**Kick-off: press-tending arm**

Small stamping shops still carry blanks from press to press by hand. They buy automation from a catalogue and have no robot engineer. We will offer them a floor-mounted, four-axis handling arm that lifts a blank out of one press and lays it in the next. The controller and drive cabinet exist already; this project is the arm.

**It must**
- carry 10 kg, gripper included, at up to 1488 mm from its turning axis
- serve dies 900 mm above the floor out to at least 1200 mm
- keep the tool face level everywhere, and turn blanks of up to 600 x 400 mm flat
- swing at least 140 degrees each way, and make a half turn with full load in 1.5 s or less
- handle 8 blanks a minute over two shifts, repeating within 0.1 mm
- hold its load when power fails, and know its position after four weeks switched off
- weigh no more than 190 kg, for a small hoist
- run from 220 V, 3 kVA, in oil mist and dust, to IP54

**It must fit**
- our floor plates: four M16 anchors on a 274 mm square about the turning axis, and two 12 mm dowels 144 mm ahead of the axis, 98 mm to either side
- grippers with an ISO 9409-1-50-4-M6 face
- a 6 mm air tube and eight signal wires for the gripper, ending within 450 mm of the tool face

**Business**
We plan 300 a year. Factory cost, without the cabinet, should stay under 9,000 euros, so every driven axis must earn its place.

We build machines in a small machining and assembly shop and buy in our castings. Our mill takes work up to about 750 mm long; anything longer goes on a router that takes only light cuts. We have no heat treatment of our own.

The designer's answer:

## What a blank asks of the arm

Three cases size the arm: holding 10 kg at full stretch, a half turn at full stretch, and a runaway axis hitting its stop. A 600 x 400 mm blank of 10 kg has 10 x (0.6² + 0.4²) / 12 = 0.43 kg m² about the tool's axis. That is little, so the last axis can be small.

## Folding upright, with one motor fewer

| Choice | Taken | Rejected, and why |
|---|---|---|
| Links | Swing in a vertical plane | Horizontal links on a lift: with two 744 mm links at half reach, the elbow stands 644 mm to the side, among the press frames |
| Level tool | Two passive rods | A driven pitch axis needs only 15.5 kg x 9.81 x 0.14 m = 21 N m, but costs a fifth motor, reducer, brake and drive. The cost aim decides |
| Elbow drive | On the forearm, at the elbow | At the shoulder it saves 7.4 kg x 9.81 x 0.6 m = 44 N m, but needs another crank, bearings and a rod for 612 N m |
| Cables at the base | Circular chain round the reducer | A hollow reducer pushes the motor off the axis and adds a gear pair |

The shoulder sits 150 mm ahead of the turning axis and 450 mm up. Both links are 600 mm and the tool's axis is 140 mm beyond the wrist pivot. With the upper arm 85 degrees forward, reach is 150 + 598 + 600 + 140 = 1488 mm.

With the tool face at 900 mm the pivot stands at 990 mm. A straight arm then rises 26.7 degrees and reaches 290 + 1200 cos 26.7 = 1362 mm. A gripper 140 mm high raises the pivot to 1130 mm, and 1279 mm remain.

## Keeping the flange level

The rear rod runs from a post on the turret to a triangular plate at the elbow. The top rod runs from that plate to the wrist. Each forms a parallelogram with its link, so the wrist only translates.

The rear pins lie 195 mm behind and 85 mm above their joints. The rod's lever is therefore 95 mm with the arm 40 degrees back and 102 mm at 85 forward. The rod's edge then passes 85 mm from the axes, and closer in an overrun, so both hubs, of 86 and 74 mm radius, are stepped back.

The top rod's lever is 168 mm with the forearm level, but only 65 mm at 35 degrees up, and it vanishes at 53. The controller therefore keeps the forearm between 35 up and 90 down. The price is that shoulder and elbow limit each other.

Each rod is a 20 x 12 mm tube with opposite threads at its ends. Turning it levels the flange.

## What each axis needs and gets

| Axis | Needs | Motor and reducer | Rated / peak |
|---|---|---|---|
| J1 turret | about 65 kg m² to accelerate | 1.5 kW, 81:1 | 305 / 920 N m |
| J2 shoulder | about 389 N m to hold | 1.8 kW, 126:1 | 412 / 1029 N m |
| J3 elbow | about 111 N m to hold | 750 W, 126:1 | 240 / 612 N m |
| J4 flange | 0.43 kg m² to accelerate | 200 W, 80:1 strain wave | 22 / 43 N m |

J2's load is wrist and payload, 15.5 kg at 1.198 m (182 N m), forearm, 13.4 kg at 0.75 m (99), and about 108 for upper arm, plate and rods. The link weights are estimates. On these weights the total fits without a balancer, but the margin is only about 6%, too little to rest on estimates.

J1 reaches 190 deg/s in about 0.24 s (920 / 65 = 14 rad/s²). A half turn takes 180 / 190 + 0.24 = 1.2 s.

The first three axes use bought cycloidal reducers whose main bearings also carry the joint. Every motor has a brake and a multi-turn encoder.

## Iron to the elbow, aluminium beyond

At 300 a year sand patterns pay and die-casting tools do not. Welding would cost us labour. The mass limit asks for cored shells with walls of about 10 mm in base and turret.

The forearm casting weighs about 6.6 kg in aluminium. In iron the same shape gains 10.8 kg at 0.7 m or more, which is 74 N m; J2 has 23 to spare.

| Pieces | Material | Process |
|---|---|---|
| Base | grey iron | cored sand casting, milled |
| Turret | ductile iron | cored sand casting, milled |
| Upper arm, rod post | ductile iron | sand casting without core, machined |
| Forearm, wrist | A356-T6 | cored sand casting, milled |
| Elbow plate | A356-T6 | sand casting, milled |
| Journal, wrist shaft, seal spacer, output hub, rod and stop pins | 42CrMo4 | turned |
| Rod eyes, tool flange, end washers, pin spacers, clamp ring | C45 | turned |
| Levelling rods | S355 tube | cut, tapped |
| J4 housing and cover / bearing caps | 7075-T6 / 6061-T6 | turned |
| Lids, guard, outlet plates, bracket | S235 | laser cut, folded where needed |
| Cell strap / gaskets | DX51D / NBR | laser cut, strap folded |
| Battery board | FR4 | etched circuit board |

The castings get 1.5 degrees of draft in most places and 3 mm of stock on machined faces. The foundry does the T6 treatment.

The upper arm, about 785 mm long with its stop sector, does not fit the mill. The router bores both hubs in one holding, and the screw holes are drilled in a jig. The forearm, 746 mm long with its stop dog, just fits the mill.

The forearm's wall is about 7.5 mm in the middle and thickens toward both ends, so that it freezes toward the risers. J3's peak torque leaves 612 x 250 / 600 = 255 N m at x = 350 mm, about 8 MPa. Stiffness matters here, not strength.

## Stops that bend first

The buffers are polyurethane. At the elbow the stop pin stands 102 mm from the axis, so J3's peak torque puts 612 / 0.102 = 6 kN on it. The elbow pin is waisted to 11 mm and the pitch pin to 15 mm. They should fold at about 8.5 and 7 kN, before the castings yield; both figures are estimates to be tested. A bent pin is replaced.

At 7 kN the rear rod carries 7 x 102 / 95 = 7.5 kN. Its bearings bear 9.5 kN at rest, and the tube buckles at about 39 kN.

## Leads from lid to gripper

Power and signals enter through two connectors of different size, so the hoods cannot be swapped. The harness follows the chain, a 22 mm conduit to the elbow plate, then a soft sleeve to the forearm.

The gripper's air and signals run inside the hollow forearm. A 12 mm conduit feeds the wrist motor. Its free loop bends to about R43 when the forearm hangs, only 3.6 diameters, so it is a wear part.

## Building and servicing it

1. Base, chain with the harness in it, and J1 reducer; then the turret, with the harness fed through its floor, screwed down from above, and its motor.
2. J2 reducer, upper arm, J2 motor.
3. Forearm with the J3 reducer, fixed by the elbow journal's screws; J3 motor.
4. Wrist, built on the bench, then pinned on.
5. Post, plate, and last the rods, which come in from the side. They can be changed without touching a preloaded bearing.
6. Harness led up the arm, lids, grease and zero setting, J1 to J3 with a 10 mm gauge rod and J4 by its notches.

Two cells keep the encoders' count. Each is to feed through its own diode on the battery board, whose components are not drawn, so one can be changed while the other works.

## Check against the brief

| Target | Verdict |
|---|---|
| 10 kg at 1488 mm | Not shown yet for J2: 389 of 412 N m, on estimated weights. The links must be weighed before release; above 412, J2 needs a larger reducer or a balancer. J3 is met, 111 of 240 |
| 900 mm dies out to 1200 mm | Met, 1362 mm, or 1279 with a gripper 140 mm high |
| Level tool | Met by geometry; play to be tested, worst at 35 degrees up |
| 600 x 400 mm blanks | Met for a blank gripped at its centre: 22 / 0.43 = 51 rad/s², before the motor's own inertia. With the forearm more than about 12 degrees up, the gripper must hold the blank lower to clear it, by about 120 mm at 35 degrees |
| Swing 140 degrees | Met, 165 |
| Half turn in 1.5 s | Met by working, 1.2 s at full torque. A turn in 1.5 s leaves 0.55 s to reach speed: 65 x 3.32 / 0.55 = 390 N m, or 1.3 kW, which 3 kVA allows. Settling, and the time under the power limit, to be tested |
| 8 a minute, two shifts | To be tested for motor heat |
| 0.1 mm | To be tested |
| Hold on power failure | Brakes on all axes; holding to be tested |
| Four weeks off | Met with one fresh cell: 2600 mAh / 0.4 mA = 6500 h |
| 190 kg | Met, 165 kg |
| 220 V, 3 kVA | To be tested: all axes at rated torque and full speed give 2.7 kW before losses, and 2.7 / 0.8 = 3.4 kW with gears at 80%. At peak torque J1 alone reaches 920 N m x 3.32 rad/s = 3.1 kW. The controller must therefore hold the cabinet's whole draw under 3 kVA, slowing all axes together where needed. That limit is still to be set; the cycle and the half turn have to be timed with that limit on before release, but the castings need not wait for it |
| IP54 | To be tested; EPDM gaskets would swell in mineral oil, so those under the lid and the outlet plates are NBR |
| Floor plate, tool face | Met: 18 mm holes for M16 on a 274 mm square, 12 mm dowel holes 144 mm ahead and 98 mm to either side; four M6 on a 50 mm circle, 63 mm spigot, 31.5 mm pilot |
| Gripper lines within 450 mm | Met, about 360 mm at worst |
| 9,000 euros | Not shown: castings, drives and our own hours must be priced before release |

Weak spots, the first three still open:
- J2's thin margin, until the links are weighed.
- Side stiffness at the tool, estimated at 180 N/mm before forearm and reducers are counted. With 17 kg that sways at about 16 Hz. Both have to be added, and the settling time worked out from the result.
- The wrist's conduit loop. A bending test must set its change interval; if that is too short, the loop must be made longer.
- Some milled edges that no chamfer cutter reaches and that must be filed by hand.

design.py (build123d, millimetres) builds the pieces and their assembly, and ends with product, the parts list, where each made piece names the folder of its shop programs. Its other words: bodies: what moves as one, the first standing still; joins: how the copies of a body hold; joints: a tree, each at 0 in the pose drawn; loops: pins that close a linkage; couples: gears, screws, belts and cables; cables: drawn only; order: each copy with the way it comes from, and how far; show: about six seconds of the product at work; stands: false if it is held, hung or bolted down; mounted: what a wall, door or bench holds; yearly: how many are made in a year; spec: the ratings, loads, sizes and flows of such a product; drives: what moves each axis; tools: tool points with their payload; unit: two parts of one bought reducer or screw; tolerances: datums, sizes and fits that matter, by piece. Part 1 of 5:

FILE: design.py
"""Four-axis press-tending arm: 10 kg at 1488 mm, wrist kept level by two parallelograms."""
import functools
import math
from bisect import bisect
from collections import namedtuple
from itertools import accumulate

from build123d import *


UP = (Align.CENTER, Align.CENTER, Align.MIN)
DOWN = (Align.CENTER, Align.CENTER, Align.MAX)
CUT = Mode.SUBTRACT
PITCH = {3: 0.5, 4: 0.7, 5: 0.8, 6: 1, 8: 1.25, 10: 1.5, 12: 1.75, 14: 2}
CLEAR = {3: 3.4, 4: 4.5, 5: 5.5, 6: 6.6, 8: 9, 10: 11}
HEAD = {3: 5.5, 4: 7, 5: 8.5, 6: 10, 8: 13, 10: 16}  # ISO 4762
SINK = {3: 6, 4: 8, 5: 10, 6: 11, 8: 14, 10: 17.5}
LEAD, RAMP = 0.8, 2  # lead-in of seats and pilots; its length where a seal's lip rides over it
STOCK = 3  # on the machined faces of castings
DRAFT, BLEND = 1.5, 4  # of castings; the blend lies in their inside corners
DRILL_POINT = 140


def polar(r, angle, at=(0, 0)):
    return at[0] + r * math.cos(math.radians(angle)), at[1] + r * math.sin(math.radians(angle))


def ring(pcd, count, start=0, at=(0, 0)):
    return [polar(pcd / 2, start + 360 * k / count, at) for k in range(count)]


def corners(x, y, at=(0, 0)):
    return [(at[0] + a * x, at[1] + b * y) for a, b in ((1, 1), (-1, 1), (-1, -1), (1, -1))]


def shifted(spots, by):
    return [(x + by[0], y + by[1]) for x, y in spots]


def mirrored(spots):
    """The same spots on a face that looks the other way."""
    return [(x, -y) for x, y in spots]


def other_half(points):
    """What closes an outline that is symmetric about x = 0."""
    return [(-p[0], *p[1:]) for p in points[::-1]]


def top(z, x=0, y=0):
    return Plane((x, y, z), (1, 0, 0), (0, 0, 1))


def under(z, x=0, y=0):
    return Plane((x, y, z), (1, 0, 0), (0, 0, -1))


def near(y, x=0, z=0):
    return Plane((x, y, z), (1, 0, 0), (0, -1, 0))


def far(y, x=0, z=0):
    return Plane((x, y, z), (1, 0, 0), (0, 1, 0))


def radial(r, angle, z=0):
    return Plane((*polar(r, angle), z), (*polar(1, angle + 90), 0), (*polar(1, angle), 0))


# A set of like holes in a face. steps: (diameter, depth) from the mouth inward.
Holes = namedtuple("Holes", "kind face spots steps pitch", defaults=(0,))


def tapped(face, spots, m, depth, pitch=None, core=None):
    pitch = pitch or PITCH[m]
    return Holes("tap", face, spots, ((m, depth), (round(m - pitch + 0.01, 1), core or depth + 3 * pitch)), pitch)


def drilled(face, spots, *steps):
    return Holes("drill", face, spots, steps)


def reamed(face, spots, d, depth, beyond=2):
    return Holes("ream", face, spots, ((d, depth), (d - 0.2, depth + beyond)))


def bored(face, *steps, spots=((0, 0),)):
    return Holes("bore", face, spots, steps)


# A notch in an edge: its round end lies on the face's origin, and it opens along the face's x.
Notch = namedtuple("Notch", "face width depth")


def notch(face, r, angle, width, depth):
    return Notch(Plane(face.location * Rot(0, 0, angle) * Pos(r, 0)), width, depth)


SHOULDER = (-150, 450)
UPPER_LENGTH, FORE_LENGTH, WRIST_OFFSET = 600, 600, 140
LEAN, RISE = 12.5, 30.5  # upper arm back from plumb, forearm above level
ELBOW = polar(UPPER_LENGTH, 90 - LEAN, SHOULDER)
PIVOT = polar(FORE_LENGTH, 180 - RISE, ELBOW)
REAR_CRANK, TOP_CRANK = (195, 85), (-126, 168)  # short sides of the parallelograms; the rear rod just clears both hubs
ROD_Y = 110
J1_RANGE, J2_BACK, J2_FORWARD, J3_DOWN, J3_UP, J4_RANGE = 165, 40, 85, 70, 100, 360
PITCH_UP, PITCH_DOWN = 35, 90  # the forearm's range from level; the top parallelogram would lie flat at 53 up
GAUGE = 10  # a rod of this diameter in their holes or notches sets the zeros of J1 to J3

# ---- Bought drives
Motor = namedtuple("Motor", "frame corner length cap cap_length pilot pcd screw plate shaft shaft_length end_screw bearing")
J1_MOTOR = Motor(110, 146, 142, 72, 42, 95, 130, 8, 12, 19, 55, 6, (25, 52, 15))
J2_MOTOR = Motor(120, 162, 166, 76, 56, 110, 145, 8, 14, 22, 55, 6, (25, 52, 15))
J3_MOTOR = Motor(80, 104, 124, 76, 22, 70, 90, 5, 9, 19, 35, 5, (20, 42, 12))
J4_MOTOR = Motor(60, 80, 68, 56, 12, 50, 70, 4, 7, 11, 25, 4, (15, 28, 7))
MOTOR_PILOT, MOTOR_SEAL = 3, (6, 5)  # the oil seal in the pilot: height of its section, width
# An input gear's screw draws it on to the shaft's shoulder, with this gap at the shaft's end. The elbow motor's shoulder is
# too narrow to bear: its gear bottoms on the shaft's end, and the gap lies at the shoulder
GEAR_GAP = 0.5
# Cycloidal reducers: z = 0 is the case's mounting face, the carrier's face lies at "out"
Reducer = namedtuple("Reducer", "od pilot depth flange pcd screw carrier out bolt_pcd bolt spread dowel_r bore spur_at_output ratio")
J1_GEAR = Reducer(190, 160, 26, 24, 175, 8, 140, 44, 76, 10, 27, 55, 34, False, 81)
J2_GEAR = Reducer(159, 132, 24, 20, 146, 6, 116, 35, 92, 10, 24, 30, 36, True, 126)
J3_GEAR = Reducer(133, 110, 24, 17, 122, 5, 96, 30, 76, 8, 24, 25, 32, True, 126)
CASE_SCREWS, RING_PINS, CARRIER_PILOT, SPUR_WIDTH = 16, 40, 6, 10
# The pilot centres a carrier, and a diamond pin clocks it and lets it go on one way only. The pin's two lands bear across
# the radius and leave the hole's distance from the pilot free. The carrier's face shuts its thicker shank in
CARRIER_DOWEL, DOWEL_SHANK, DOWEL_ANGLE = (6, 16), 8, 60
DIAMOND = (5.94, 1, 4)  # its head: across the lands, width of a land, across the relieved corners
CORD, GROOVE = 2, (2.7, 1.6)  # O-ring cord; its groove's width, and the height that the cord is squeezed to
SEAT_GAP = 0.2  # under a reducer's pilot, so that its flange bears
PLUG_THREAD = (10, 8, 1)  # grease plugs DIN 906 M10x1
# A stop's polyurethane sleeve gives 6 mm before the pin's head is reached. A runaway at full speed then bends the pin,
# which is changed afterwards. The pitch stop's and the elbow's pin have a waist at their seat's mouth: they hold J3's peak
# torque, 6 kN, and fold at 7 and 8.5 kN, before the castings yield or the levelling linkage is hurt
StopPin = namedtuple("StopPin", "seat sleeve waist")  # depth of its seat, length of its sleeve, least diameter
STOP_D, STOP_THREAD, STOP_HEAD, STOP_FLATS, STOP_WAIST = 16, (10, 12), (20, 4), 17, 6
TURRET_PIN, ELBOW_PIN, PITCH_PIN = StopPin(26, 22, STOP_D), StopPin(26, 22, 11), StopPin(44, 64, 15)
BUFFER_D, LUG_R = 32, 18
Clip = namedtuple("Clip", "width band liner hole reach")  # reach: from the screw to the conduit's axis
THIN, THICK = 12, 22  # the two conduits
BUNDLE, SLEEVE_WALL = 16, 1  # the thick one's leads, and the wall of the soft sleeve that takes them across the elbow
SLEEVE = BUNDLE + 2 * SLEEVE_WALL
AIR_TUBE, TOOL_LEAD = 6, 5  # the gripper's two lines
LINES = AIR_TUBE + TOOL_LEAD
CLIPS = {THIN: Clip(12, 0.8, 1.5, 5.3, 15), THICK: Clip(15, 1, 1.8, 6.4, 20), LINES: Clip(12, 0.8, 1.5, 5.3, 15)}
CLIP_SQUEEZE = 0.6  # a clip's liner is this much under what it grips
# Sealed glands with threads of 1.5 pitch. length: of the thread, negative where it lies inside; grip: what the gland closes on
Gland = namedtuple("Gland", "thread length spanner height grip")
TURRET_GLAND, SWIVEL = Gland(32, 8, 36, 31, THICK), Gland(25, 12, 32, 32, THICK)
PLATE_GLAND, SPLITTER_GLAND, GLAND_PITCH = Gland(25, -12, 30, 34, SLEEVE), Gland(25, 8, 28, 28, SLEEVE), 1.5


def clip_height(d):
    return d / 2 + CLIPS[d].band + CLIPS[d].liner


def stop_socket(name, face, pin=TURRET_PIN, core=None):
    """The seat takes a stop pin's bending; the thread only keeps it in."""
    return {f"{name} seat": bored(face, (STOP_D, pin.seat)),
            name: tapped(face, [(0, 0)], STOP_THREAD[0], pin.seat + STOP_THREAD[1] + 3, core=core)}


def case_spots(g):
    return ring(g.pcd, CASE_SCREWS, 180 / CASE_SCREWS)


def carrier_spots(g):
    return [polar(g.bolt_pcd / 2, a + k * g.spread) for a in (60, 180, 300) for k in (-1, 0, 1)]


def dowel_spot(g):
    return polar(g.dowel_r, DOWEL_ANGLE)


def dowel_hole(g, floor, beyond=0):
    """In the floor of a carrier's seat, which looks down."""
    return reamed(floor, mirrored([dowel_spot(g)]), DOWEL_SHANK, CARRIER_DOWEL[1] / 2, beyond)


def motor_spots(m):
    return ring(m.pcd, 4, 45)


# ---- Base
FOOT, FOOT_T, FOOT_R, BASE_PARTING = 320, 20, 12, 5
DRUM_R, DRUM_BAND, DRUM_TOP, DRUM_WALL = 147, 137, 158, 10
PEDESTAL_R, J1_FACE, WELL_FLOOR = 97, 123, 16
BOX_END, BOX_HALF, BOX_TOP, BOX_WALL, BOX_FRAME = 312, 120, 128, 9, 21
BOX_MID = (BASE_PARTING + BOX_TOP) / 2
J1_STOP_R, J1_BLOCK, J1_BLOCK_TOP = 161, (66, 29), 156
J1_BUFFER, J1_BUFFER_STUD, J1_BUFFER_Z = (25, 15), (6, 8), 143  # one on each flank of the block
J1_FLANKS = [Plane((J1_STOP_R, side * (J1_BLOCK[1] / 2 - (J1_BUFFER_Z - BOX_TOP + 2) * math.tan(math.radians(DRAFT))), J1_BUFFER_Z),
                   (1, 0, 0), (0, *polar(1, 90 - side * (90 - DRAFT)))) for side in (1, -1)]
J1_ZERO = (175, 0)
ANCHOR_PITCH, NOTCH = 274, (10, 4)
LID, LID_T = (230, 117), 5
GASKET_T, SQUEEZED = 1.5, 1.2  # flat gaskets, free and as fitted
LID_SPOTS = [(x, y) for x in (-107, 0, 107) for y in (-51.5, 51.5)]
J1_POCKET = J1_GEAR.depth + 14
DRAIN_ANGLE, DRAIN_Z, DRAIN_RIB = 90, J1_FACE - J1_POCKET + 5.5, 18  # a rib leads the old grease out across the well
# The cable chain in the well: width and height inside, the radius that it runs on, its bend radius and the height of its
# lower run
CHAIN, CHAIN_WALL, CHAIN_R, CHAIN_BEND_R, CHAIN_LOW = (28, 24), 2, 117, 55, 31
CHAIN_HIGH, CHAIN_LINKS, CHAIN_PITCH = CHAIN_LOW + 2 * CHAIN_BEND_R, 37, 16
BRACKET, BRACKET_FOOT, BRACKET_ANGLE = (CHAIN[0] + 2 * CHAIN_WALL, 24, CHAIN[1] + 2 * CHAIN_WALL), 4, -21
BRACKET_HALF = math.degrees(BRACKET[1] / 2 / CHAIN_R)
# The chain turns back above itself at -119 degrees, and this bend rolls half as far as J1 turns.
# At J1's two buffers 9 degrees of the upper run, or 30 of the lower, are left
CHAIN_BEND = BRACKET_ANGLE / 2 - BRACKET_HALF - math.degrees((CHAIN_LINKS * CHAIN_PITCH - math.pi * CHAIN_BEND_R) / 2 / CHAIN_R)
FIXED_SPOTS, MOVING_SPOTS = [(-6.5, 25), (6.5, 25)], [(-9, 0), (9, 0)]
BONDED_SEAL, BONDED_RING = (5, 9, 1.2), 1  # under the moving bracket's screws: over its free lip, and its steel ring
PEDESTAL_PAD = radial(CHAIN_R - BRACKET[0] / 2, 0, CHAIN_LOW)  # faces the lid
EARTH_SPOT, EARTH_FACE = polar(118, 45), (24, 2)  # spot face in the well's floor, left bare
SEAM_GROOVE = (283, 4, 3)  # for the face seal under the turret: middle diameter, width, depth
BASE_HOLES = {
    "anchors": drilled(top(FOOT_T), corners(ANCHOR_PITCH / 2, ANCHOR_PITCH / 2), (30, 2), (18, FOOT_T + 1)),
    "dowels": reamed(under(0), [(-144, 98), (-144, -98)], 12, FOOT_T + 1),
    "seat": bored(top(J1_FACE), (J1_GEAR.pilot, J1_GEAR.depth + SEAT_GAP), (J1_GEAR.pilot - 12, J1_POCKET)),
    "case": tapped(top(J1_FACE), case_spots(J1_GEAR), J1_GEAR.screw, 18),
    "drain": tapped(radial(DRUM_R + 2, DRAIN_ANGLE, DRAIN_Z), [(0, 0)], PLUG_THREAD[0], 13, PLUG_THREAD[2], core=78),
    "chain": tapped(PEDESTAL_PAD, FIXED_SPOTS, 5, 10),
    "earth": tapped(top(WELL_FLOOR - EARTH_FACE[1]), [EARTH_SPOT], 5, 8),
    **{f"buffer {k}": tapped(face, [(0, 0)], J1_BUFFER_STUD[0], J1_BUFFER_STUD[1] + 2, core=12) for k, face in enumerate(J1_FLANKS)},
    "zero": reamed(top(J1_BLOCK_TOP), [J1_ZERO], GAUGE, 12),
    "lid": tapped(Plane((BOX_END, 0, BOX_MID), (0, 1, 0), (1, 0, 0)), LID_SPOTS, 5, 8),
}
FOOT_NOTCHES = [notch(under(0), FOOT / 2 - NOTCH[1] + NOTCH[0] / 2, angle, NOTCH[0], FOOT_T + 1) for angle in (90, 180)]

# ---- Turret
SEAM, TURRET_WALL, TURRET_FLOOR, DECK, DECK_T, DECK_START = 161, 10, 12, 252, 16, -15
# the wall flows from the drum to a nose under the cheek: z, the nose's centre x and its radius
NOSE = [(150, -8, 140), (200, -12, 137), (250, -50, 112), (300, -109, 77), (350, -161, 46), (405, -200, 27)]
RIM_FRONT, RIM_SLOPE = (-202, 384), 34.5  # the rim falls from here to the deck
TAIL_END, TAIL_HALF, TAIL_CHAMFER, DECK_FRONT = 250, 90, (30, 54), 63
CHEEK_R, CHEEK_NEAR, J2_FACE, J2_MOTOR_Y, RECESS_R = 89, -18, 47, -6, 84
SCALLOP_R = 134
# Inside the bowl a web stands under the cheek and thickens to the cheek's width. A bulkhead ties its back edge to both walls,
# which closes the nose to a box against the arm's side loads; an arch at each side drains it
WEB, WEB_HEAD, WEB_BACK = (-5, 19), (-14, 42, 240, 310), -74  # y from and to; the head's, and the heights between which it grows
BULKHEAD, BULKHEAD_ARCH = (14, 290), (30, 84)  # its thickness and top; an arch's width and its distance from the middle
J2_STOP_R, J2_STOPS, J2_ZERO_R = 112, (76, 246), 92
J1_MOTOR_Z, J1_BOSS_R, J1_SEAT = 199, 80, (111, 140)
EAR, EAR_R, EAR_Z, EAR_T = (-90, 167), 28, 213, 20
TAIL_EYE = (200, 62)  # the third lifting point
HATCH_AT, HATCH, HATCH_LID, HATCH_T = (156, -18), (128, 80), (158, 110), 2
HATCH_SPOTS = corners(HATCH_LID[0] / 2 - 8, HATCH_LID[1] / 2 - 8)
CABLE_SLOT, CABLE_SLOT_AT = (30, 38), (CHAIN_R, -2)
GLAND_AT, GLAND_Y = (30, 205), 150
J1_FILL = (0, -61.5)
RATING_PAD, RATING_SPOTS = near(-150, -14, 210), [(0, -20), (0, 20)]
POST_AT, POST_FOOT, POST_FOOT_T = (103, 82), (78, 68), 18
POST_SPOTS = corners(26, 24, POST_AT)
POST_DOWELS = [(POST_AT[0], POST_AT[1] + k * 24) for k in (-1, 1)]
ENTRY, ENTRY_SPOTS = (46, 46, 12), corners(17, 17)  # the split frame that grips and seals the harness over the slot
J2_STOP_SPOTS = [polar(J2_STOP_R, -a) for a in J2_STOPS]
TURRET_STOPS = ("J1 stop", "upper stop", "lower stop")
TURRET_HOLES = {
    "carrier": bored(under(SEAM), (J1_GEAR.carrier, CARRIER_PILOT)),
    "motor 1": bored(top(J1_MOTOR_Z), (J1_MOTOR.pilot, 16), (44, J1_MOTOR_Z - SEAM - CARRIER_PILOT + 1)),
    "carrier screws": drilled(under(SEAM + CARRIER_PILOT), carrier_spots(J1_GEAR), (CLEAR[J1_GEAR.bolt], 18)),
    "motor 1 screws": tapped(top(J1_MOTOR_Z), motor_spots(J1_MOTOR), J1_MOTOR.screw, 16),
    "fill 1": tapped(top(J1_MOTOR_Z), [J1_FILL], PLUG_THREAD[0], 10, PLUG_THREAD[2], core=34),
    **stop_socket("J1 stop", under(SEAM, -J1_STOP_R)),
    "dowel": dowel_hole(J1_GEAR, under(SEAM + CARRIER_PILOT), beyond=2),
    "zero": reamed(under(SEAM), [J1_ZERO], GAUGE, TURRET_FLOOR + 1),  # it also drains the open bowl, clear of the base's drum
    "entry": tapped(under(SEAM, *CABLE_SLOT_AT), ENTRY_SPOTS, 4, TURRET_FLOOR + 1),
    "chain": drilled(under(SEAM), [polar(CHAIN_R + x, -BRACKET_ANGLE) for x, _ in MOVING_SPOTS], (CLEAR[5], TURRET_FLOOR + 1)),
    "tail eye": tapped(top(DECK), [TAIL_EYE], 12, DECK_T + 1),
    "lifting": tapped(top(EAR_Z + EAR_T / 2), [EAR, (EAR[0], -EAR[1])], 12, EAR_T + 1),
    "post": tapped(top(DECK), POST_SPOTS, 8, 14),
    "post dowels": reamed(top(DECK), POST_DOWELS, 8, 10),
    "hatch": tapped(top(DECK, *HATCH_AT), HATCH_SPOTS, 5, 10),
    "case": bored(far(J2_FACE, *SHOULDER), (J2_GEAR.pilot, J2_GEAR.depth + SEAT_GAP), (J2_GEAR.pilot - 12, 38)),
    "motor 2": bored(near(J2_MOTOR_Y, *SHOULDER), (J2_MOTOR.pilot, 16)),
    "case screws": tapped(far(J2_FACE, *SHOULDER), case_spots(J2_GEAR), J2_GEAR.screw, 13),
    "motor 2 screws": tapped(near(J2_MOTOR_Y, *SHOULDER), motor_spots(J2_MOTOR), J2_MOTOR.screw, 14),
    **stop_socket("upper stop", far(J2_FACE, *polar(J2_STOP_R, J2_STOPS[0], SHOULDER)), core=J2_FACE + 5),
    **stop_socket("lower stop", far(J2_FACE, *polar(J2_STOP_R, J2_STOPS[1], SHOULDER))),
    "gland": tapped(far(GLAND_Y, *GLAND_AT), [(0, 0)], TURRET_GLAND.thread, 10, GLAND_PITCH, core=24),
    "rating plate": tapped(RATING_PAD, RATING_SPOTS, 4, 6),
    "vent 2": tapped(Plane(origin=(polar(CHEEK_R, 15, SHOULDER)[0], 16, polar(CHEEK_R, 15, SHOULDER)[1]),
                           z_dir=(polar(1, 15)[0], 0, polar(1, 15)[1])),
                     [(0, 0)], PLUG_THREAD[0], 12, PLUG_THREAD[2], core=32),
}
TURRET_ZERO = notch(far(J2_FACE, *SHOULDER), J2_ZERO_R, 180, GAUGE, J2_FACE - 2)  # J2, with the upper arm plumb

# ---- Rod pins, eyes and rods
EYE_BEARING = (17, 40, 16)  # 4203, two rows, sealed on both sides; it bears 9.5 kN at rest, and the pitch stop asks 7.5
PIN_HEAD, PIN_PILOT, PIN_THREAD, PIN_FLATS = (23, 10), 8, (12, 18), (19, 8)
PIN_SPACER, PIN_FOOT = 6, (33, 4)  # the spacer's foot spreads the pin's preload over the boss
PIN_STAND = PIN_SPACER + EYE_BEARING[2] / 2  # from a boss's face to the rod's middle
INNER_FACE, OUTER_FACE = ROD_Y - PIN_STAND, ROD_Y + PIN_STAND
EYE_D, EYE_W, EYE_LIP, EYE_NECK, EYE_SHANK = 52, 24, 35, (20, 36), 78
CIRCLIP = (42.5, 1.85, 1.75)  # DIN 472 40: groove, its width, the ring
ROD_D, ROD_BORE, ROD_THREAD, ROD_TAPPED, ROD_SETBACK, ROD_FLATS, LOCK_NUT = 20, 12, 14, 34, 52, (17, 20, 45), (21, 7)
ROD_LENGTH = UPPER_LENGTH - 2 * ROD_SETBACK


def pin_socket(face):
    return {"pilot": bored(face, (EYE_BEARING[0], PIN_PILOT + 0.5)),
            "thread": tapped(face, [(0, 0)], PIN_THREAD[0], PIN_PILOT + PIN_THREAD[1] + 3, core=32)}


# ---- Rod post
POST_PIN = (SHOULDER[0] + REAR_CRANK[0], SHOULDER[1] + REAR_CRANK[1])
POST_T, POST_BOSS = 24, (25, 36)
POST_OUTLINE = [(68, DECK + 8), (138, DECK + 8), (132, 380, 300), (78, 534), (64, 552), (30, 534), (25, 514), (66, 400, 300)]
POST_POCKET = [(86, 290, 8), (122, 290, 8), (116, 380, 250), (73, 498, 6), (50, 498, 6), (84, 400, 250)]
POST_HOLES = {
    "screws": drilled(under(DECK), mirrored(POST_SPOTS), (CLEAR[8], POST_FOOT_T + 1)),
    "dowels": reamed(under(DECK), mirrored(POST_DOWELS), 8, POST_FOOT_T + 1),
    **pin_socket(far(INNER_FACE, *POST_PIN)),
}

# ---- Upper arm: x from the shoulder to the elbow, y to the rear, z along the joints' axes
ARM_FACE, ARM_BACK, ARM_PARTING, ARM_HUBS = 76, 112, 87, (86, 74)
ARM_ROWS = [(x, -half, half, z0, z1, n0, n1, ARM_PARTING) for x, half, z0, z1, n0, n1 in (
    (-84, 84, 79, 111, 7, 7), (10, 83, 79, 118, 7, 4), (70, 72, 79, 129, 7, 2.6), (126, 57, 77, 134, 7, 2.2),
    (175, 48, 48, 126, 7, 2.3), (230, 44, 42, 113, 7, 3), (290, 42, 42, 108, 7, 3.4), (380, 42, 42, 110, 7, 3.2),
    (445, 43, 50, 116, 7, 2.6), (500, 49, 73, 119, 7, 2.8), (560, 66, 79, 116, 7, 5), (595, 72, 79, 111, 7, 7),
    (672, 72, 79, 111, 7, 7))]
ARM_WEB, ARM_CHANNEL = 82, (104, 510, 42)
ARM_CROWN, J2_SINK = (116, 130), 14  # diameter and z of the shoulder hub's faced back; its screws' counterbores
GUARD_X, GUARD_PAD, GUARD_SPOTS = 280, 112, [(-36, -17), (36, -17), (0, 0)]  # the last also holds the clip
# from and to in degrees, radii, lowest z; it meets the buffers 1 degree past the range
J2_DOG = (90 + J2_FORWARD - J2_STOPS[0] + 9, 450 - J2_BACK - J2_STOPS[1] - 9, 96, 124, 52)
ROD_RELIEF = (66, 94)  # y and z of the step in both hubs that leaves the rear rod 6 degrees of overrun
J3_STOP_R, J3_STOP_ANGLE, J3_ZERO_R = 102, 198, 72
J3_STOP = polar(J3_STOP_R, J3_STOP_ANGLE, (UPPER_LENGTH, 0))
JOURNAL_FLANGE, JOURNAL_SEAT = (96, 14), 100
ARM_HOLES = {
    "carrier 2": bored(under(ARM_FACE), (J2_GEAR.carrier, CARRIER_PILOT), (24, CARRIER_PILOT + 9)),
    "carrier 3": bored(under(ARM_FACE, UPPER_LENGTH), (J3_GEAR.carrier, CARRIER_PILOT), (24, CARRIER_PILOT + 9)),
    "dowel 2": dowel_hole(J2_GEAR, under(ARM_FACE + CARRIER_PILOT)),
    "dowel 3": dowel_hole(J3_GEAR, under(ARM_FACE + CARRIER_PILOT, UPPER_LENGTH)),
    **stop_socket("J3 stop", under(ARM_FACE, *J3_STOP), ELBOW_PIN),
    "screws 2": drilled(top(ARM_CROWN[1]), carrier_spots(J2_GEAR), (SINK[10], J2_SINK), (CLEAR[10], ARM_CROWN[1] - ARM_FACE - 4)),
    "fill 2": tapped(top(ARM_CROWN[1]), [(0, 0)], PLUG_THREAD[0], 10, PLUG_THREAD[2], core=42),
    "journal": bored(top(ARM_BACK, UPPER_LENGTH), (JOURNAL_FLANGE[0], ARM_BACK - JOURNAL_SEAT)),
    "screws 3": drilled(top(JOURNAL_SEAT, UPPER_LENGTH), carrier_spots(J3_GEAR), (CLEAR[8], JOURNAL_SEAT - ARM_FACE - 4)),
    "guard": tapped(top(GUARD_PAD, GUARD_X), GUARD_SPOTS, 6, 12),
}
ARM_ZEROS = [notch(under(53), J2_ZERO_R, 90, GAUGE, 24), notch(under(ARM_FACE, UPPER_LENGTH), J3_ZERO_R, 0, GAUGE, 16)]
GUARD, GUARD_T = (104, 76, 32), 2.5  # length, width, height

# ---- Forearm: x from the elbow to the wrist, y upward, z along the joints' axes
FORE_HUB, FORE_TIP, TIP_HALF = 74, 34, 20
FORE_ROWS = [(*row, 0) for row in (
    (-74, -74, 74, -38, 48, 8, 6), (10, -74, 74, -38, 48, 9, 6), (70, -68, 68, -38, 44, 10, 5), (140, -58, 58, -37, 32, 10, 5),
    (230, -49, 49, -35, 24, 10, 4.5), (350, -43, 40, -31, 20, 10, 4.5), (480, -39, 32, -25, 19, 9, 4.5),
    (550, -35, 29, -20, 18, 7, 4.5), (600, -29, 28, -17, 17, 4.5, 4.5))]
FORE_ROOM = (104, 540)
# The wall at each row of the beam: it thickens from the middle to hub and tip, so that it freezes toward their risers
FORE_WALLS = (10, 9, 8, 7.5, 8.5, 9)
# Two core prints leave windows in the far side. Each is closed by a plate on a gasket: air and signals for the gripper
# enter the hollow beam through the first and leave through the second
PORTS, PORT_WINDOW, PORT_PLATE, PORT_T = {"inlet": top(34, 190), "outlet": top(22, 420)}, (64, 28), (100, 44), 5
PORT_SPOTS, PORT_BOSS, PORT_FITTINGS = [(-42, 0), (42, 0)], (14, 19), [(-13, 0), (13, 0)]  # bosses inside keep the threads blind
UNION_THREAD, SOCKET_THREAD = (14, 1), (16, 1.5)
J3_FACE, J3_MOTOR_Z, J3_RECESS = 52, -22, 108
J3_DOG_R, J3_DOG_TOP, J3_DOG_LEAD = 10, 68, 15.25  # the lead: degrees from a dog to the pin at the range's end
J3_DOGS = (J3_STOP_ANGLE + 90 - J3_UP - J3_DOG_LEAD, J3_STOP_ANGLE - 270 + J3_DOWN + J3_DOG_LEAD)
CLIP_Z, LINES_Z = -12, 22  # of the wrist motor's conduit and of the gripper's two lines
# x, height, the screw's z, and how far the pad reaches to the far and the near side; the first holds the gripper's lines
CLIP_PADS = [(100, 68, LINES_Z - CLIPS[LINES].reach, 26, 4),
             *[(x, y, CLIP_Z + CLIPS[THIN].reach, 11, 20) for x, y in ((238, 54), (482, 36))]]
CLIP_YAW = 45  # the last clip leads the wrist's loop out to the far side, clear of the fork and its bearing cap
SPLITTER, SPLITTER_R, SPLITTER_ANGLE, SPLITTER_Z = (44, 60, 36), 76, 130, 5  # behind the hub
SPLITTER_SLANT = 25  # its inlet looks to the open near side
TAPER = (25, 47, 15, 11.5)  # 32005: bore, outside, width, outer ring
COLLAR, COLLAR_SINK = (40, 3.5), 2  # of wrist shaft and spacer, which clamp the tip between them
FORE_HOLES = {
    "case": bored(top(J3_FACE), (J3_GEAR.pilot, J3_GEAR.depth + SEAT_GAP), (J3_GEAR.pilot - 12, 50)),
    "case screws": tapped(top(J3_FACE), case_spots(J3_GEAR), J3_GEAR.screw, 15),
    "far collar": bored(top(TIP_HALF, FORE_LENGTH), (COLLAR[0] + 1, COLLAR_SINK)),
    "near collar": bored(under(-TIP_HALF, FORE_LENGTH), (COLLAR[0] + 1, COLLAR_SINK)),
    "shaft": bored(top(TIP_HALF - COLLAR_SINK, FORE_LENGTH), (TAPER[0], 2 * TIP_HALF - COLLAR_SINK)),
    "shaft mouth": bored(under(COLLAR_SINK - TIP_HALF, FORE_LENGTH), (TAPER[0], COLLAR_SINK)),
    **{name: tapped(face, PORT_SPOTS, 5, 12) for name, face in PORTS.items()},
    "motor": bored(under(J3_MOTOR_Z), (J3_MOTOR.pilot, 25)),
    "motor screws": tapped(under(J3_MOTOR_Z), motor_spots(J3_MOTOR), J3_MOTOR.screw, 13),
    **{f"clip {k}": tapped(far(y, x, z), [(0, 0)], 5, 10) for k, (x, y, z, *_) in enumerate(CLIP_PADS)},
    "splitter": tapped(radial(SPLITTER_R, SPLITTER_ANGLE, SPLITTER_Z), [(-10, -4), (10, 16)], 4, 10),
    **{f"grease {k}": tapped(radial(FORE_HUB, a, 14), [(0, 0)], PLUG_THREAD[0], 12, PLUG_THREAD[2], core=28)
       for k, a in enumerate((100, 255))},
}
FORE_ZERO = notch(top(J3_FACE), J3_ZERO_R, 90, GAUGE, 18)  # J3, with the forearm square to the upper arm

# ---- Passive pivots
SEAL = (30, 47, 7)
CAP, CAP_PCD, CAP_SPIGOT, CAP_POCKET = (70, 8), 58, 3, (40, 8)
END_WASHER = (31, 6)
SHIM = 0.5  # DIN 988, picked in steps of 0.05 at assembly to preload the taper roller bearings
SHAFT_FIT, PILOT_FIT = 0.01, 0.06  # off the diameter of a shaft, and of a large pilot

# ---- Elbow plate, about the elbow
PLATE_Y, PLATE_T, PLATE_HUB, PLATE_BOSS = 135, 18, (48, 118, 184), 26
PLATE_DIP = (22, 104)
PLATE_WINDOWS = [[(-115, 129, 5), (-59, 33, 4), (-78, 117, 5)],
                 [(140, 84, 12), (140, 50, 26), (58, 20, 8), (42, 52, 6), (50, 86, 6)]]
# The thick conduit ends on a bracket that stands aslant in the rear window, screwed to a pad on the far side
ANCHOR_PAD, ANCHOR_FACED, ANCHOR_SPOTS = far(147, 152, 64), (28, 46), [(0, -10), (0, 10)]
ANCHOR, ANCHOR_T, ANCHOR_BEND = (42, 38, 41), 2.5, 45  # the foot's length, the width, the wing's length
ANCHOR_HOLES = (32, 22)  # from the bend to the screws, and to the conduit
# A buffer on the plate meets the backs of the forearm's dogs 2.5 degrees past each end of its pitch
PITCH_STOP = polar(J3_STOP_R, 180 + (PITCH_DOWN - PITCH_UP - sum(J3_DOGS)) / 2)
PITCH_LOBE = (27, 22)  # as deep as the hub, it ties the pin's seat to it: radii at the hub and at the pin
PLATE_BEARING = PLATE_HUB[1] + SEAL[2] + 1  # back of the first inner ring
# The outer rings lie against two circlips DIN 472 47, far enough apart to take the pitch stop's tilt
PLATE_CIRCLIP, PLATE_SPREAD = (49.5, 1.85, 1.75), 22
PLATE_CUPS = (PLATE_BEARING + TAPER[2], PLATE_BEARING + TAPER[2] + PLATE_SPREAD)
PLATE_GROOVES = [far(PLATE_CUPS[0]), near(PLATE_CUPS[1])]
PLATE_HOLES = {
    "inner seat": bored(near(PLATE_HUB[1]), (TAPER[1], SEAL[2])),
    **{f"rear {k}": h for k, h in pin_socket(near(OUTER_FACE, *REAR_CRANK)).items()},
    **{f"front {k}": h for k, h in pin_socket(near(OUTER_FACE, *TOP_CRANK)).items()},
    **stop_socket("pitch stop", near(PLATE_HUB[1], *PITCH_STOP), PITCH_PIN, core=PLATE_HUB[2] - PLATE_HUB[1] + 1),
    "outer seat": bored(far(PLATE_HUB[2]), (TAPER[1], PLATE_HUB[2] - PLATE_HUB[1] + 1)),
    "cap": tapped(far(PLATE_HUB[2]), ring(CAP_PCD, 4, 45), 4, 10),
    "bracket": tapped(ANCHOR_PAD, ANCHOR_SPOTS, 5, 10),
}

# ---- Wrist, about its pivot
RING_R, RING_TOP, RING_BOTTOM, RING_FACE_END, CUP_R = 69, 19, -27, -76, 46
FORK_GAP, FORK_HALF, FORK_ROOT, LUG_D = 22, 49, -50, 72
FORK_SLOT, FORK_SLOT_X = (100, 2 * FORK_GAP), FORK_ROOT + 48
HORN_Y, HORN_T, HORN_BOSS = 59, 20, (28, 47)
HORN_OUTLINE = [(-168, -8), (-168, 60, 300), (-153, 169), (-100, 169), (-89, 122, 120), (-44, 30, 40), (-44, -8)]
HORN_WINDOW = [(-156, 24, 6), (-149, 115, 14), (-111, 115, 14), (-64, 24, 6)]
J4_MOTOR_Z, J4_SEAT = -3, 66
J4_AXIS = (-WRIST_OFFSET, 0)
# The motor's plug leads its conduit through the horn's window to a clip on a lug behind it
J4_LEAD, HORN_LUG = (-90.5, 54), (30, 18, 12)  # x and z of the conduit; the lug's length, how far it stands out, its height
HORN_CLIP = top(J4_LEAD[1] - clip_height(THIN), J4_LEAD[0] + CLIPS[THIN].reach, HORN_Y + (HORN_T + HORN_LUG[1]) / 2)
# J4 housing and what turns in it
J4_FLANGE, J4_BODY, J4_SPIGOT, J4_PCD = (100, 12), 74, (68, 7), 86
SPLINE, SPLINE_PCD, SPLINE_Z, FLEX_BOSS, FLEX_PCD, FLEX_DROP = (60, 6.5), 54, -29, (27.2, 11), 19, 21.4
ROLLER, ROLLER_LOW, HOUSING_END = (30, 55, 10), -64, -68
J4_SEAL, COVER_PCD, HUB_PCD = (35, 47, 7), 65, 20
J4_CORD, J4_GROOVE = 1.5, (2, 1.2)  # of the O-rings round the J4 gear's grease room
TOOL_FLANGE, TOOL_Z = (66, 15), -90
TOOL_SPIGOT, TOOL_PILOT, TOOL_PCD = (63, 7), (31.5, 6), 50  # ISO 9409-1-50-4-M6: 63 h8 outside, 31.5 H7 inside
WRIST_HOLES = {
    "spigot": bored(under(RING_BOTTOM, *J4_AXIS), (J4_SPIGOT[0], J4_SPIGOT[1] + 2), (J4_MOTOR.pilot, 2 - RING_BOTTOM)),
    "housing screws": tapped(under(RING_BOTTOM, *J4_AXIS), ring(J4_PCD, 6), 5, 14),
    "motor screws": tapped(top(J4_MOTOR_Z, *J4_AXIS), motor_spots(J4_MOTOR), J4_MOTOR.screw, 11),
    "far seat": bored(far(FORK_HALF), (TAPER[1], FORK_HALF - FORK_GAP + 1)),
    "near seat": bored(near(-FORK_HALF), (TAPER[1], FORK_HALF - FORK_GAP + 1)),
    "far cap": tapped(far(FORK_HALF), ring(CAP_PCD, 4, 45), 4, 10),
    "near cap": tapped(near(-FORK_HALF), ring(CAP_PCD, 4, 45), 4, 10),
    "clip": tapped(HORN_CLIP, [(0, 0)], 5, HORN_LUG[2] + 1),
    **pin_socket(far(INNER_FACE, *TOP_CRANK)),
}

# ---- Connectors and encoder cells on the base lid
Connector = namedtuple("Connector", "x flange body cut spots")
POWER = Connector(-76, (43, 93), 73, (35, 65), corners(16, 41.5))  # size 10 B
SIGNAL = Connector(-22, (43, 80), 60, (35, 52), corners(16, 35))  # size 6 B, so that the hoods can't be swapped
CONNECTOR_HEIGHT, UNION_AT = 29, (18, 31)
BOARD, BOARD_CORNER, BOARD_T, BOARD_AT, BOARD_SPOTS, STANDOFF = (36, 56), 2, 1.6, (77, 0), corners(14, 24), 10
BOARD_PLUGS = [(-4, -12), (-4, 0), (-4, 12)]  # the two cells and the encoders
CELL, CELLS_AT, STRAP, STRAP_T = (14.5, 50), (29, -13), (56, 24), 0.8
CELL_PAD = (3, 2)  # foam on both sides of the cells, free and as fitted
CELL_Z = -CELL_PAD[1] - CELL[0] / 2
CELL_SPOTS = [(CELLS_AT[0] + side * (CELL[0] + 0.6) / 2, CELLS_AT[1]) for side in (-1, 1)]
EARTH_AT, EARTH_STUD, EARTH_NUT = ((POWER.x + SIGNAL.x) / 2, 0), ((6.5, 1), (5, 15)), (5, 8, 4.7)
EARTH_LUG, EARTH_WASHER = (5.3, 11, 1), (5.3, 10, 0.6)


# ---- Sketches and bodies that many pieces use

def outline(points, plane=Plane.XY):
    """A closed outline through (x, y) or (x, y, corner radius)."""
    with BuildSketch() as sketch:
        Polygon(*[p[:2] for p in points], align=None)
        for x, y, r in (p for p in points if len(p) > 2):
            fillet(sketch.vertices().sort_by_distance((x, y, 0))[0], r)
    face = sketch.sketch.face()
    return plane * (face if face.normal_at().Z > 0 else -face)


def spun(*points):
    """A body of revolution about z through (r, z) or (r, z, corner radius)."""
    with BuildPart() as part:
        revolve(outline(points, Plane.XZ), Axis.Z)
    return part.part


def pad(face, up, down=0, edge=0, draft=DRAFT):
    """A drafted pad on both sides of its parting face, with rounded edges."""
    with BuildPart() as part:
        for side, height in ((face, up), (-face, down)):
            if height:
                extrude(side, height, taper=draft)
        if edge:
            level = part.faces().filter_by(GeomType.PLANE).filter_by(lambda f: abs(f.normal_at().dot(face.normal_at())) > 0.999)
            ends = level.filter_by(lambda f: f.distance_to(face) > 1)
            fillet(ends.edges(), edge)
    return part.part


def recess(face, depth, root=3, draft=7):
    """A pocket that widens from its floor, which has a rounded edge."""
    with BuildPart() as part:
        extrude(face, depth, taper=-draft)
        fillet(part.faces().sort_by_distance(face.center())[0].edges(), root)
    return part.part


def boss(r, up, down=0, edge=2, draft=DRAFT):
    """A round drafted boss that is widest at z = 0."""
    slope = math.tan(math.radians(draft))
    low = [(0, -down), (r - down * slope, -down, edge)] if down else [(0, 0)]
    return spun(*low, (r, 0), (r - up * slope, up, edge), (0, up))


def belt(circles, plane=Plane.XY):
    """The outline of a belt drawn anticlockwise round circles (x, y, r)."""
    runs = []
    for (x, y, r), (u, v, s) in zip(circles, circles[1:] + circles[:1]):
        way = math.degrees(math.atan2(v - y, u - x) - math.acos((r - s) / math.hypot(u - x, v - y)))
        runs.append((way, polar(r, way, (x, y)), polar(s, way, (u, v))))
    with BuildSketch() as sketch:
        with BuildLine():
            for (before, _, start), (way, a, b), (x, y, r) in zip(runs[-1:] + runs, runs, circles):
                ThreePointArc(start, polar(r, before + (way - before) % 360 / 2, (x, y)), a)
                Line(a, b)
        make_face()
    return plane * sketch.sketch.face()


def slot(x0, x1, width, plane):
    return belt([(x0 + width / 2, 0, width / 2), (x1 - width / 2, 0, width / 2)], plane)


def rounded_box(length, width, r, plane=Plane.XY):
    return outline([(x, y, r) for x, y in corners(length / 2, width / 2)], plane)


def at(face, spots):
    return [face.location * Pos(*spot) for spot in spots]


def cut_holes(*sets):
    """Takes sets of holes out of the piece that is being built."""
    tools = []
    for holes in sets:
        mouth = holes.steps[0][0] / 2
        lead = LEAD if holes.kind == "bore" else 0
        profile, z = [(0, 0), (mouth + lead, 0)], -lead
        for d, depth in holes.steps:
            profile += [(d / 2, z), (d / 2, -depth)]
            z = -depth
        point = 0 if holes.kind == "bore" else holes.steps[-1][0] / 2 / math.tan(math.radians(DRILL_POINT / 2))
        tool = spun(*dict.fromkeys(profile), (0, z - point))
        tools += [place * tool for place in at(holes.face, holes.spots)]
    add(tools, mode=CUT, clean=False)


def cut_face(plane, size, height=40):
    """Takes off what stands over a face: in a circle of that diameter, or a (length, width)."""
    with Locations(plane):
        if isinstance(size, tuple):
            Box(*size, height, align=UP, mode=CUT)
        else:
            Cylinder(size / 2, height, align=UP, mode=CUT)


def cut_notches(*notches):
    for face, width, depth in notches:
        extrude(slot(-width / 2, 2 * width, width, face.offset(1)), -depth - 1, mode=CUT)


def section(x, y0, y1, z0, z1, n0, n1, mid, slope, count):
    """A link's outline across x: y0 to y1 wide at its parting mid, z0 to z1 high."""
    y, half, edges = (y0 + y1) / 2, (y1 - y0) / 2, []
    for high, n in ((z1 - mid, n1), (z0 - mid, n0)):
        lean = min(slope * abs(high), 0.6 * half)
        turns = [k * math.pi / 400 for k in range(401)]
        rise = [abs(math.sin(t)) ** (2 / n) if 0 < k < 400 else 0 for k, t in enumerate(turns)]
        fine = [Vector(x, y + (half - lean * r) * math.copysign(abs(math.cos(t)) ** (2 / n), math.cos(t)), mid + high * r)
                for t, r in zip(turns, rise)]
        run = [0, *accumulate((b - a).length for a, b in zip(fine, fine[1:]))]
        spots = [(bisect(run, s := run[-1] * k / count) - 1, s) for k in range(1, count)]
        points = [fine[0], *(fine[i] + (fine[i + 1] - fine[i]) * ((s - run[i]) / (run[i + 1] - run[i])) for i, s in spots),
                  fine[-1]]
        ways = [Vector(0, -lean, way * high).normalized() * (run[-1] / count) for way in (1, -1)]
        edges.append(Edge.make_spline(points, ways, parameters=list(range(count + 1)), scale=False))
    return Wire(edges)


def barrel(row, depth):
    """Rows that close a link's end round its joint's axis."""
    x, y0, y1, z0, z1, n0, n1, mid = row
    shares = (0.12, 0.2, 0.3, 0.4, 0.5, 0.6, 0.7, 0.8, 0.87, 0.93, 0.97, 0.99, 1)
    return [(x + depth * (1 - math.sqrt(1 - f * f)), y0 * f, y1 * f,
             *(mid + (z - mid) * (1 - (1 - f) ** 4 * 1.3) for z in (z0, z1)), n0, n1, mid) for f in shares]


def even(rows):
    """Rows at even steps, on curves through the given ones."""
    steps = [math.hypot(b[0] - a[0], max(abs(v - u) for u, v in zip(a[1:5], b[1:5]))) for a, b in zip(rows, rows[1:])]
    rates = [[(v - u) / h for u, v in zip(a, b)] for a, b, h in zip(rows, rows[1:], steps)]
    slopes = [rates[0], *([2 * p * q / (p + q) if p * q > 0 else 0 for p, q in zip(a, b)] for a, b in zip(rates, rates[1:])),
              rates[-1]]
    out, count = [], min(max(round(sum(steps) / 15), 20), 44)
    for i in range(count):
        s, k = i * sum(steps) / (count - 1), 0
        while k < len(steps) - 1 and s > steps[k]:
            s, k = s - steps[k], k + 1
        t, h = s / steps[k], steps[k]
        out.append([(1 + 2 * t) * (1 - t) ** 2 * a + t * (1 - t) ** 2 * h * p + t * t * (3 - 2 * t) * b + t * t * (t - 1) * h * q
                    for a, b, p, q in zip(rows[k], rows[k + 1], slopes[k], slopes[k + 1])])
    return out


def link(rows, start=0, end=0, count=12):
    """A smooth link along x through rows (x, y0, y1, z0, z1, n0, n1, mid); start and end: radii of round ends.
    count: the spans of each half section; tight corners want more."""
    rows = (barrel(rows[0], start) if start else rows[:1]) + rows[1:-1] + (barrel(rows[-1], -end)[::-1] if end else rows[-1:])
    rows = even(rows)
    sides = [(rows[max(k - 1, 0)], rows[min(k + 1, len(rows) - 1)]) for k in range(len(rows))]
    steep = [min(math.hypot(1, abs(b[2] - a[2]) / (b[0] - a[0])), 4) for a, b in sides]
    return Solid.make_loft([section(*row, math.tan(math.radians(DRAFT)) * s, count) for row, s in zip(rows, steep)])

# ---- Base: grey iron, parted flat just above the foot's underside

@functools.cache
def base_block():
    with BuildPart() as base:
        add(spun((0, BASE_PARTING), (DRUM_R + 2.9, BASE_PARTING), (DRUM_R + 0.4, DRUM_BAND - 1), (DRUM_R - 0.8, DRUM_BAND + 1),
                 (DRUM_R - 1.3, DRUM_TOP + STOCK), (0, DRUM_TOP + STOCK)).rotate(Axis.Z, 180))
        box = outline([(0, -BOX_HALF), (BOX_END + STOCK + 2, -BOX_HALF), (BOX_END + STOCK + 2, BOX_HALF), (0, BOX_HALF)],
                      top(BASE_PARTING))
        shell = pad(box, BOX_TOP - BASE_PARTING, draft=1.1)
        add(shell.fillet(10, shell.edges().filter_by(Axis.X).group_by(Axis.Z)[-1]))
        fillet(base.edges(Select.NEW).filter_by(lambda edge: edge.center().Z > FOOT_T), 6)
        foot = pad(rounded_box(FOOT, FOOT, FOOT_R, top(BASE_PARTING)), FOOT_T - BASE_PARTING, BASE_PARTING + STOCK)
        add(foot.fillet(2, foot.faces().sort_by(Axis.Z)[-1].edges()))
        add(spun((0, FOOT_T - 2), (DRUM_R + 9, FOOT_T - 2), (DRUM_R + 9, FOOT_T - 0.2), (DRUM_R + 3, FOOT_T + 0.3, 5),
                 (DRUM_R + 2, FOOT_T + 9), (0, FOOT_T + 9)))
        # the block that carries the J1 buffers
        add(pad(rounded_box(*J1_BLOCK, 4, top(BOX_TOP - 2, J1_STOP_R - 7)), J1_BLOCK_TOP - BOX_TOP + 2, edge=2))
        fillet(base.edges(Select.NEW), 2)
    return base.part


def base_vault():
    """The hollow under the pedestal, with its print below the foot."""
    deck = J1_FACE - J1_POCKET - 12
    return spun((0, -30), (PEDESTAL_R - 12, -30), (PEDESTAL_R - 11, 0), (PEDESTAL_R - 14, deck, 12), (0, deck))


@functools.cache
def base_core():
    """The cable well round the pedestal and the room in the box, with a print on top and one behind."""
    inner, seat, raw = DRUM_R - DRUM_WALL, J1_GEAR.pilot / 2 - 9, J1_FACE + STOCK
    half, height = BOX_HALF - BOX_WALL - 2, BOX_TOP - BASE_PARTING - 2 * BOX_WALL
    with BuildPart() as core:
        add(spun((0, J1_FACE - J1_POCKET + STOCK), (seat - 1, J1_FACE - J1_POCKET + STOCK, 4), (seat, raw),
                 (PEDESTAL_R, raw), (PEDESTAL_R + 2, WELL_FLOOR, 6),
                 (inner + 1.5, WELL_FLOOR, 6), (inner - 1, DRUM_TOP + STOCK), (inner - 2, DRUM_TOP + 30), (0, DRUM_TOP + 30)))
        with Locations(PEDESTAL_PAD):
            Box(BRACKET[1] - 1, 2 * (FIXED_SPOTS[0][1] + 12), 10, align=DOWN, mode=CUT)
        rib = rounded_box(DRAIN_RIB, 2 * DRAIN_Z + DRAIN_RIB, DRAIN_RIB / 2 - 1, radial(PEDESTAL_R - 5, DRAIN_ANGLE))
        extrude(rib, DRUM_R - PEDESTAL_R, mode=CUT)
        across = Plane((0, 0, BOX_MID), (0, 1, 0), (1, 0, 0))
        extrude(rounded_box(130, height - 8, 16, across.offset(110)), 60)
        with BuildPart(mode=Mode.PRIVATE) as room:
            extrude(rounded_box(2 * half, height, 8, across.offset(95)), BOX_END - 14 - 95)
            Cylinder(DRUM_R + 2, 2 * BOX_TOP, mode=CUT)
        add(room.part)
        extrude(rounded_box(2 * (BOX_HALF - BOX_FRAME), BOX_TOP - BASE_PARTING - 36, 8, across.offset(BOX_END - 20)), 40)
    return core.part


def make_base():
    with BuildPart() as base:
        add(base_block())
        add([base_core(), base_vault()], mode=CUT)
        cut_face(under(0), (2 * FOOT, 2 * FOOT))
        cut_face(top(DRUM_TOP), 2 * FOOT)
        cut_face(top(J1_FACE), 2 * PEDESTAL_R + 10)
        cut_face(BASE_HOLES["lid"].face, (FOOT, FOOT))
        cut_face(top(WELL_FLOOR - EARTH_FACE[1], *EARTH_SPOT), EARTH_FACE[0], 10)
        cut_notches(*FOOT_NOTCHES)
        d, width, depth = SEAM_GROOVE
        add(Pos(0, 0, DRUM_TOP - depth) * make_washer(d - width, d + width, depth), mode=CUT)
        cut_holes(*BASE_HOLES.values())
    return base.part


# ---- Turret: ductile iron, parted on its middle plane y = 0

def turret_hull(inset):
    sections = []
    for z, x, r in NOSE:
        flank, drum, nose = math.degrees(math.acos((DRUM_R - r) / x)), DRUM_R - inset, r - inset
        a, b = Vector(polar(drum, flank)), Vector(polar(nose, flank, (x, 0)))
        half = [*(polar(drum, flank * k / 6) for k in range(6)), *(tuple(a + (b - a) * k / 4)[:2] for k in (1, 2, 3)),
                *(polar(nose, flank + (180 - flank) * k / 3, (x, 0)) for k in (1, 2, 3))]
        sections.append(Wire([Edge.make_spline([Vector(u, side * v, z) for u, v in half],
                                               [Vector(0, side, 0), Vector(0, -side, 0)]) for side in (1, -1)]))
    return Solid.make_loft(sections)


def roof(points, fall, slope=0):
    """What lies over (fall 1) or under (-1) a side outline (x, z), with draft to both sides of the parting on its edge of that slope."""
    run, drop = polar(240 * math.tan(math.radians(1.1)), 90 * fall - fall * slope)
    with BuildPart() as part:
        loft([outline([(x - run * abs(k), z - drop * abs(k)) for x, z in points], near(240 * k)) for k in (-1, 0, 1)], ruled=True)
    return part.part


def turret_tail(inset, z0, z1):
    end, (run, rise) = TAIL_END - inset, TAIL_CHAMFER
    side = [(20, 142 - inset), (end - 3, TAIL_HALF - inset, 24 - inset)]
    with BuildPart() as tail:
        extrude(outline([*[(p[0], -p[1], *p[2:]) for p in side], (end + 1, 0), *side[::-1]], top(z0)), z1 - z0)
        add(roof([(end - 2 * run, SEAM - rise), (end + run, SEAM + 2 * rise), (end + run, SEAM - rise)],
                 -1, math.degrees(math.atan2(rise, run))), mode=CUT)
    return tail.part


@functools.cache
def turret_block():
    """The outside of the bowl with its tail, ears and pads."""
    raw_deck, slope = DECK + 5.5, math.tan(math.radians(RIM_SLOPE))
    rim = [(RIM_FRONT[0] - 80, RIM_FRONT[1] + 80 * slope), (RIM_FRONT[0] + (RIM_FRONT[1] - raw_deck) / slope, raw_deck)]
    with BuildPart() as turret:
        add(turret_hull(0))
        add(turret_tail(0, SEAM - 10, DECK + 10))
        add(roof([*rim, (300, raw_deck), (300, 500), (rim[0][0], 500)], 1, 10), mode=CUT)
        with BuildPart(mode=Mode.PRIVATE) as ears:  # lifting ears
            extrude(outline([(EAR[0] - EAR_R - 5, 0), (EAR[0] - EAR_R, -EAR[1] - EAR_R, EAR_R - 1),
                             (EAR[0] + EAR_R, -EAR[1] - EAR_R, EAR_R - 1), (EAR[0] + EAR_R + 5, 0),
                             (EAR[0] + EAR_R, EAR[1] + EAR_R, EAR_R - 1), (EAR[0] - EAR_R, EAR[1] + EAR_R, EAR_R - 1)],
                            top(EAR_Z)), EAR_T, both=True)
            for way in (1, -1):
                add(roof([(-200, EAR_Z + way * (EAR_T / 2 + 2)), (0, EAR_Z + way * (EAR_T / 2 + 2)),
                          (0, EAR_Z + way * 60), (-200, EAR_Z + way * 60)], way), mode=CUT)
        add(ears.part)
        fillet(turret.edges(Select.NEW), BLEND)
        add(pad(rounded_box(32, 58, 5, RATING_PAD.offset(-30)), 30, edge=2))  # pad for the rating plate
        add(far(120, *GLAND_AT).location * boss(26, GLAND_Y + STOCK - 120))
        fillet(turret.edges(Select.NEW), BLEND)
        add(pad(rounded_box(22, 40, 4, far(100, EAR[0], EAR_Z - 26)), 31, edge=2))  # pad under the far ear
        tip = -J1_STOP_R - LUG_R + 2
        add(pad(outline([(tip, SEAM - 10), (-140, SEAM - 10), (-140, 238), (-152, 234), (tip, 203, 12)], near(0)),
                LUG_R, LUG_R))  # nose for the J1 stop pin
        add(roof([(-300, SEAM - 4.5), (300, SEAM - 4.5), (300, 100), (-300, 100)], -1), mode=CUT)
        add(far(J2_FACE + STOCK, *SHOULDER).location * spun((0, 0), (SCALLOP_R, 0, 3), (SCALLOP_R + 4, 120), (0, 120)),
            mode=CUT)  # room for the arm's hub
    return turret.part


@functools.cache
def turret_room():
    """The inside of the bowl and the tail, running on as prints through the mouth and the hatch."""
    floor = SEAM + TURRET_FLOOR
    with BuildPart() as room:
        add(turret_hull(TURRET_WALL))
        extrude(outline([(DECK_FRONT - 3, -160), (200, -160), (200, 160), (DECK_FRONT - 3, 160), (DECK_FRONT + 1, 0)],
                        top(DECK - DECK_T)), 300, mode=CUT)
        cut_face(under(floor), (600, 600))
        add(roof([(-300, 400), (300, 400), (300, 500), (-300, 500)], 1), mode=CUT)
        add(turret_tail(TURRET_WALL, floor, DECK - DECK_T))
        (x, y), (length, width) = HATCH_AT, HATCH
        with BuildPart(mode=Mode.PRIVATE) as hatch:
            extrude(outline([(x - length / 2, y - width / 2, 10), (x + length / 2, y - width / 2, 10),
                             (x + length / 2 + 1.5, 0), (x + length / 2, y + width / 2, 10),
                             (x - length / 2, y + width / 2, 10), (x - length / 2 - 1.5, 0)], top(DECK - DECK_T - 4)), 70)
            add(roof([(0, DECK + 30), (300, DECK + 30), (300, 400), (0, 400)], 1), mode=CUT)
        add(hatch.part)
    return room.part


@functools.cache
def turret_cheek():
    """The shoulder ring with its stop lugs and the pad for the zero mark."""
    back = J2_FACE + STOCK
    with BuildPart() as cheek:
        add(far(0, *SHOULDER).location * spun((0, CHEEK_NEAR), (CHEEK_R - 0.5, CHEEK_NEAR, 3), (CHEEK_R, 0),
                                              (CHEEK_R - 0.7, 26), (CHEEK_R - 7, back), (0, back)))
        for spot in J2_STOP_SPOTS:  # the lugs run on to the parting
            add(pad(belt([(spot[0] * 0.6, spot[1] * 0.6, LUG_R + 9), (*spot, LUG_R)], far(0, *SHOULDER)), back - 0.5, 4, edge=2))
        add(pad(rounded_box(20, 44, 3, far(0, SHOULDER[0] - CHEEK_R + 7, SHOULDER[1])), 24, 3, edge=1.5))
        fillet(cheek.edges(Select.NEW), 2)
    return cheek.part


@functools.cache
def turret_ribs():
    """The J1 boss on the floor, the web under the cheek and its bulkhead."""
    (y0, y1, z0, z1), (thick, high), (arch, apart), low = WEB_HEAD, BULKHEAD, BULKHEAD_ARCH, SEAM + 4
    back = Plane.YZ.offset(WEB_BACK)
    with BuildPart() as ribs:
        extrude(outline([(WEB[0], low), (WEB[1], low), (WEB[1], z0, 30), (y1, z1, 30), (y1, 396),
                         (y0, 396), (y0, z1, 30), (WEB[0], z0, 30)], back), -200)
        with BuildSketch(back):
            add(outline([(-DRUM_R, low), (DRUM_R, low), (DRUM_R, high), (-DRUM_R, high)]))
            with Locations((-apart, SEAM + TURRET_FLOOR), (apart, SEAM + TURRET_FLOOR)):
                SlotOverall(1.5 * arch, arch, 90, mode=CUT)
        extrude(amount=-thick)
        add(turret_hull(TURRET_WALL / 2), mode=Mode.INTERSECT)
        add(spun((0, SEAM + 2), (J1_BOSS_R + 8, SEAM + 2), (J1_BOSS_R + 8, SEAM + TURRET_FLOOR - 1),
                 (J1_BOSS_R + 1, SEAM + TURRET_FLOOR + 4), (J1_BOSS_R, J1_MOTOR_Z + STOCK, 2),
                 (J1_MOTOR.pilot / 2 - STOCK, J1_MOTOR_Z + STOCK), (J1_MOTOR.pilot / 2 - STOCK - 1, J1_MOTOR_Z - 13, 3),
                 (0, J1_MOTOR_Z - 13)))
    return ribs.part


def turret_eye():
    """The cast hole through the cheek, which both mould halves form."""
    motor, case = J2_MOTOR.pilot / 2 - STOCK, J2_GEAR.pilot / 2 - 6 - STOCK
    return far(0, *SHOULDER).location * spun((0, -19), (RECESS_R - 2.5, -19), (RECESS_R - 3, J2_MOTOR_Y - STOCK, 2),
                                             (motor, J2_MOTOR_Y - STOCK), (motor - 0.5, 0), (motor, 12),
                                             (case - 1, 12), (case + 0.5, J2_FACE + STOCK + 1), (0, J2_FACE + STOCK + 1))


def make_turret():
    with BuildPart() as turret:
        add(turret_block())
        add(turret_room(), mode=CUT)
        add([turret_ribs(), turret_cheek()])
        add(turret_eye(), mode=CUT)
        cut_face(under(SEAM), (700, 700))
        cut_face(top(DECK, DECK_START + 150), (300, 400))
        extrude(rounded_box(*J1_SEAT, 20, top(J1_MOTOR_Z)), 2 * STOCK, mode=CUT)
        cut_face(far(J2_FACE, *SHOULDER), 2 * SCALLOP_R - 4, 6)
        cut_face(near(J2_MOTOR_Y, *SHOULDER), 2 * RECESS_R, 70)
        cut_face(far(GLAND_Y, *GLAND_AT), 56)
        extrude(rounded_box(*CABLE_SLOT, 12, top(SEAM, *CABLE_SLOT_AT)), TURRET_FLOOR + 1, mode=CUT)
        cut_holes(*TURRET_HOLES.values())
        cut_notches(TURRET_ZERO)
    return turret.part
